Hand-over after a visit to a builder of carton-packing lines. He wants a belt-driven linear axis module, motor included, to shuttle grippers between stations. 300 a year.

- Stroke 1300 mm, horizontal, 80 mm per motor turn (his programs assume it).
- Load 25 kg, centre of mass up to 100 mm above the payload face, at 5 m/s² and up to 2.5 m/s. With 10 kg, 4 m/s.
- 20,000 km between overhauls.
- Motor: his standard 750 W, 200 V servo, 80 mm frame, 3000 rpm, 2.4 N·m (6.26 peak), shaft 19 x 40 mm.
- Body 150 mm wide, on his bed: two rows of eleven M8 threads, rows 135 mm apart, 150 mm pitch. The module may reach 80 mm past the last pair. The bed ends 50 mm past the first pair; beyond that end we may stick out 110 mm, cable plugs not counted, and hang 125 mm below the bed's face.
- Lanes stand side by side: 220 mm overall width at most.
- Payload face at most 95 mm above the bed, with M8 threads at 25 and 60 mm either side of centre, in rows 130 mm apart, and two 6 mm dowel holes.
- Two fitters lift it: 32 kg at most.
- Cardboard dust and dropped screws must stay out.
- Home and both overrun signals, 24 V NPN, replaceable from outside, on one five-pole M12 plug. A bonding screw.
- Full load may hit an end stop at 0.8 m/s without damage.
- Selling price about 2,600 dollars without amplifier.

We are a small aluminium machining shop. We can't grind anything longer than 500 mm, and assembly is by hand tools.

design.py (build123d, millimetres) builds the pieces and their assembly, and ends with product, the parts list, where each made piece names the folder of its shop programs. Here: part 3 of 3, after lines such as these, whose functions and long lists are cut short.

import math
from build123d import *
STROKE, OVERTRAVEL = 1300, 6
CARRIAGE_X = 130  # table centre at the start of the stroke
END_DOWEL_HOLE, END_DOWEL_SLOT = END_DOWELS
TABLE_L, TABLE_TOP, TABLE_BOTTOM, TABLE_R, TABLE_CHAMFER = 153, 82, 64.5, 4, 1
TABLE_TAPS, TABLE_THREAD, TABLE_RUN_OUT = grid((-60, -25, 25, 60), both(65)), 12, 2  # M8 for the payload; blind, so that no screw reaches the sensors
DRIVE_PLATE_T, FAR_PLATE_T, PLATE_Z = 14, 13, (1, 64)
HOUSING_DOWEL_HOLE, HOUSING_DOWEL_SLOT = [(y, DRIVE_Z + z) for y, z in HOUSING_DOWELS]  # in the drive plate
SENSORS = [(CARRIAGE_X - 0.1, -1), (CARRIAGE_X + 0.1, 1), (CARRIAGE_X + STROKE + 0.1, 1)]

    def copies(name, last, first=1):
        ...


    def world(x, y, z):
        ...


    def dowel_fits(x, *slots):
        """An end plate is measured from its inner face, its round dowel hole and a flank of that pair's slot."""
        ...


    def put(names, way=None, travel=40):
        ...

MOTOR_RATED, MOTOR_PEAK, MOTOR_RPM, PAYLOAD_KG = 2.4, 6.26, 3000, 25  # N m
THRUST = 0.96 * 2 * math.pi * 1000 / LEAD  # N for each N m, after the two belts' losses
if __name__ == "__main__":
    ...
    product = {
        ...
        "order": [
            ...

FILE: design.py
            *[step for k, way in ((1, "+X"), (2, "-X")) for step in (
                {"group": f"deflector {k}", "steps": [put(f"Deflector-{k}"), put([f"Roller-{k}", *copies("Pull magnet", 2 * k, 2 * k - 1)], "+Z"), put(f"Roller pin-{k}", "+Y", 70)]},
                put(f"@deflector {k}", "+Z"), put(copies("Deflector screw", 2 * k, 2 * k - 1), way))],
            put("Sealing strip-1", "+Z"), put(copies("Cap", 2), "+Z"), put("Top cover-1", "+Z"), put(copies("Ledge screw", 8), "+Z"),
            # The strip is clamped last, lightly drawn, so that it keeps the length that its way under the caps' lips takes.
            put(copies("Strip clamp", 2), "+Z"), put(copies("Strip screw", 4), "+Z"),
            *[step for k, (_, way) in enumerate(SENSORS, 1) for step in (
                {"group": f"sensor {k}", "steps": [put(f"Sensor bracket-{k}"), put(f"Sensor-{k}", "+Z"), put(copies("Sensor screw", 2 * k, 2 * k - 1), "+Z"),
                                                   put(copies("Sensor nut", 2 * k, 2 * k - 1), "-Z"), put(f"Sensor plug-{k}", "+X" if way > 0 else "-X")]},
                put(f"@sensor {k}", "-Y"))],
            put(copies("Bracket screw", 6), "-Y"), put("Flag-1", "-Y"), put(copies("Flag screw", 2), "-Y"),
        ],
        "show": [
            {"move": {"stroke": STROKE}, "seconds": 2},
            {"move": {"stroke": 400}, "seconds": 1.4},
            {"move": {"stroke": 900}, "seconds": 1},
            {"move": {"stroke": 0}, "seconds": 1.6},
        ],
        "carries": [{"on": ["Carriage-1"], "newtons": round(PAYLOAD_KG * 9.81)}],
        "tolerances": {
            "Drive plate": dowel_fits(-DRIVE_PLATE_T / 2, END_DOWEL_SLOT, HOUSING_DOWEL_SLOT),
            "Far plate": dowel_fits(FAR_PLATE_T / 2, END_DOWEL_SLOT),
        },
        "stands": False,
        "mounted": ["Base-1"],
        "spec": {"size": [1716, None, 191], "grams": 29000, "volts": 200, "watts": 750,
                 "loads": [{"on": "Carriage-1", "newtons": int(MOTOR_PEAK * THRUST), "way": [1, 0, 0], "at": world(CARRIAGE_X, TABLE_TAPS[0][1], TABLE_TOP)}]},
    }
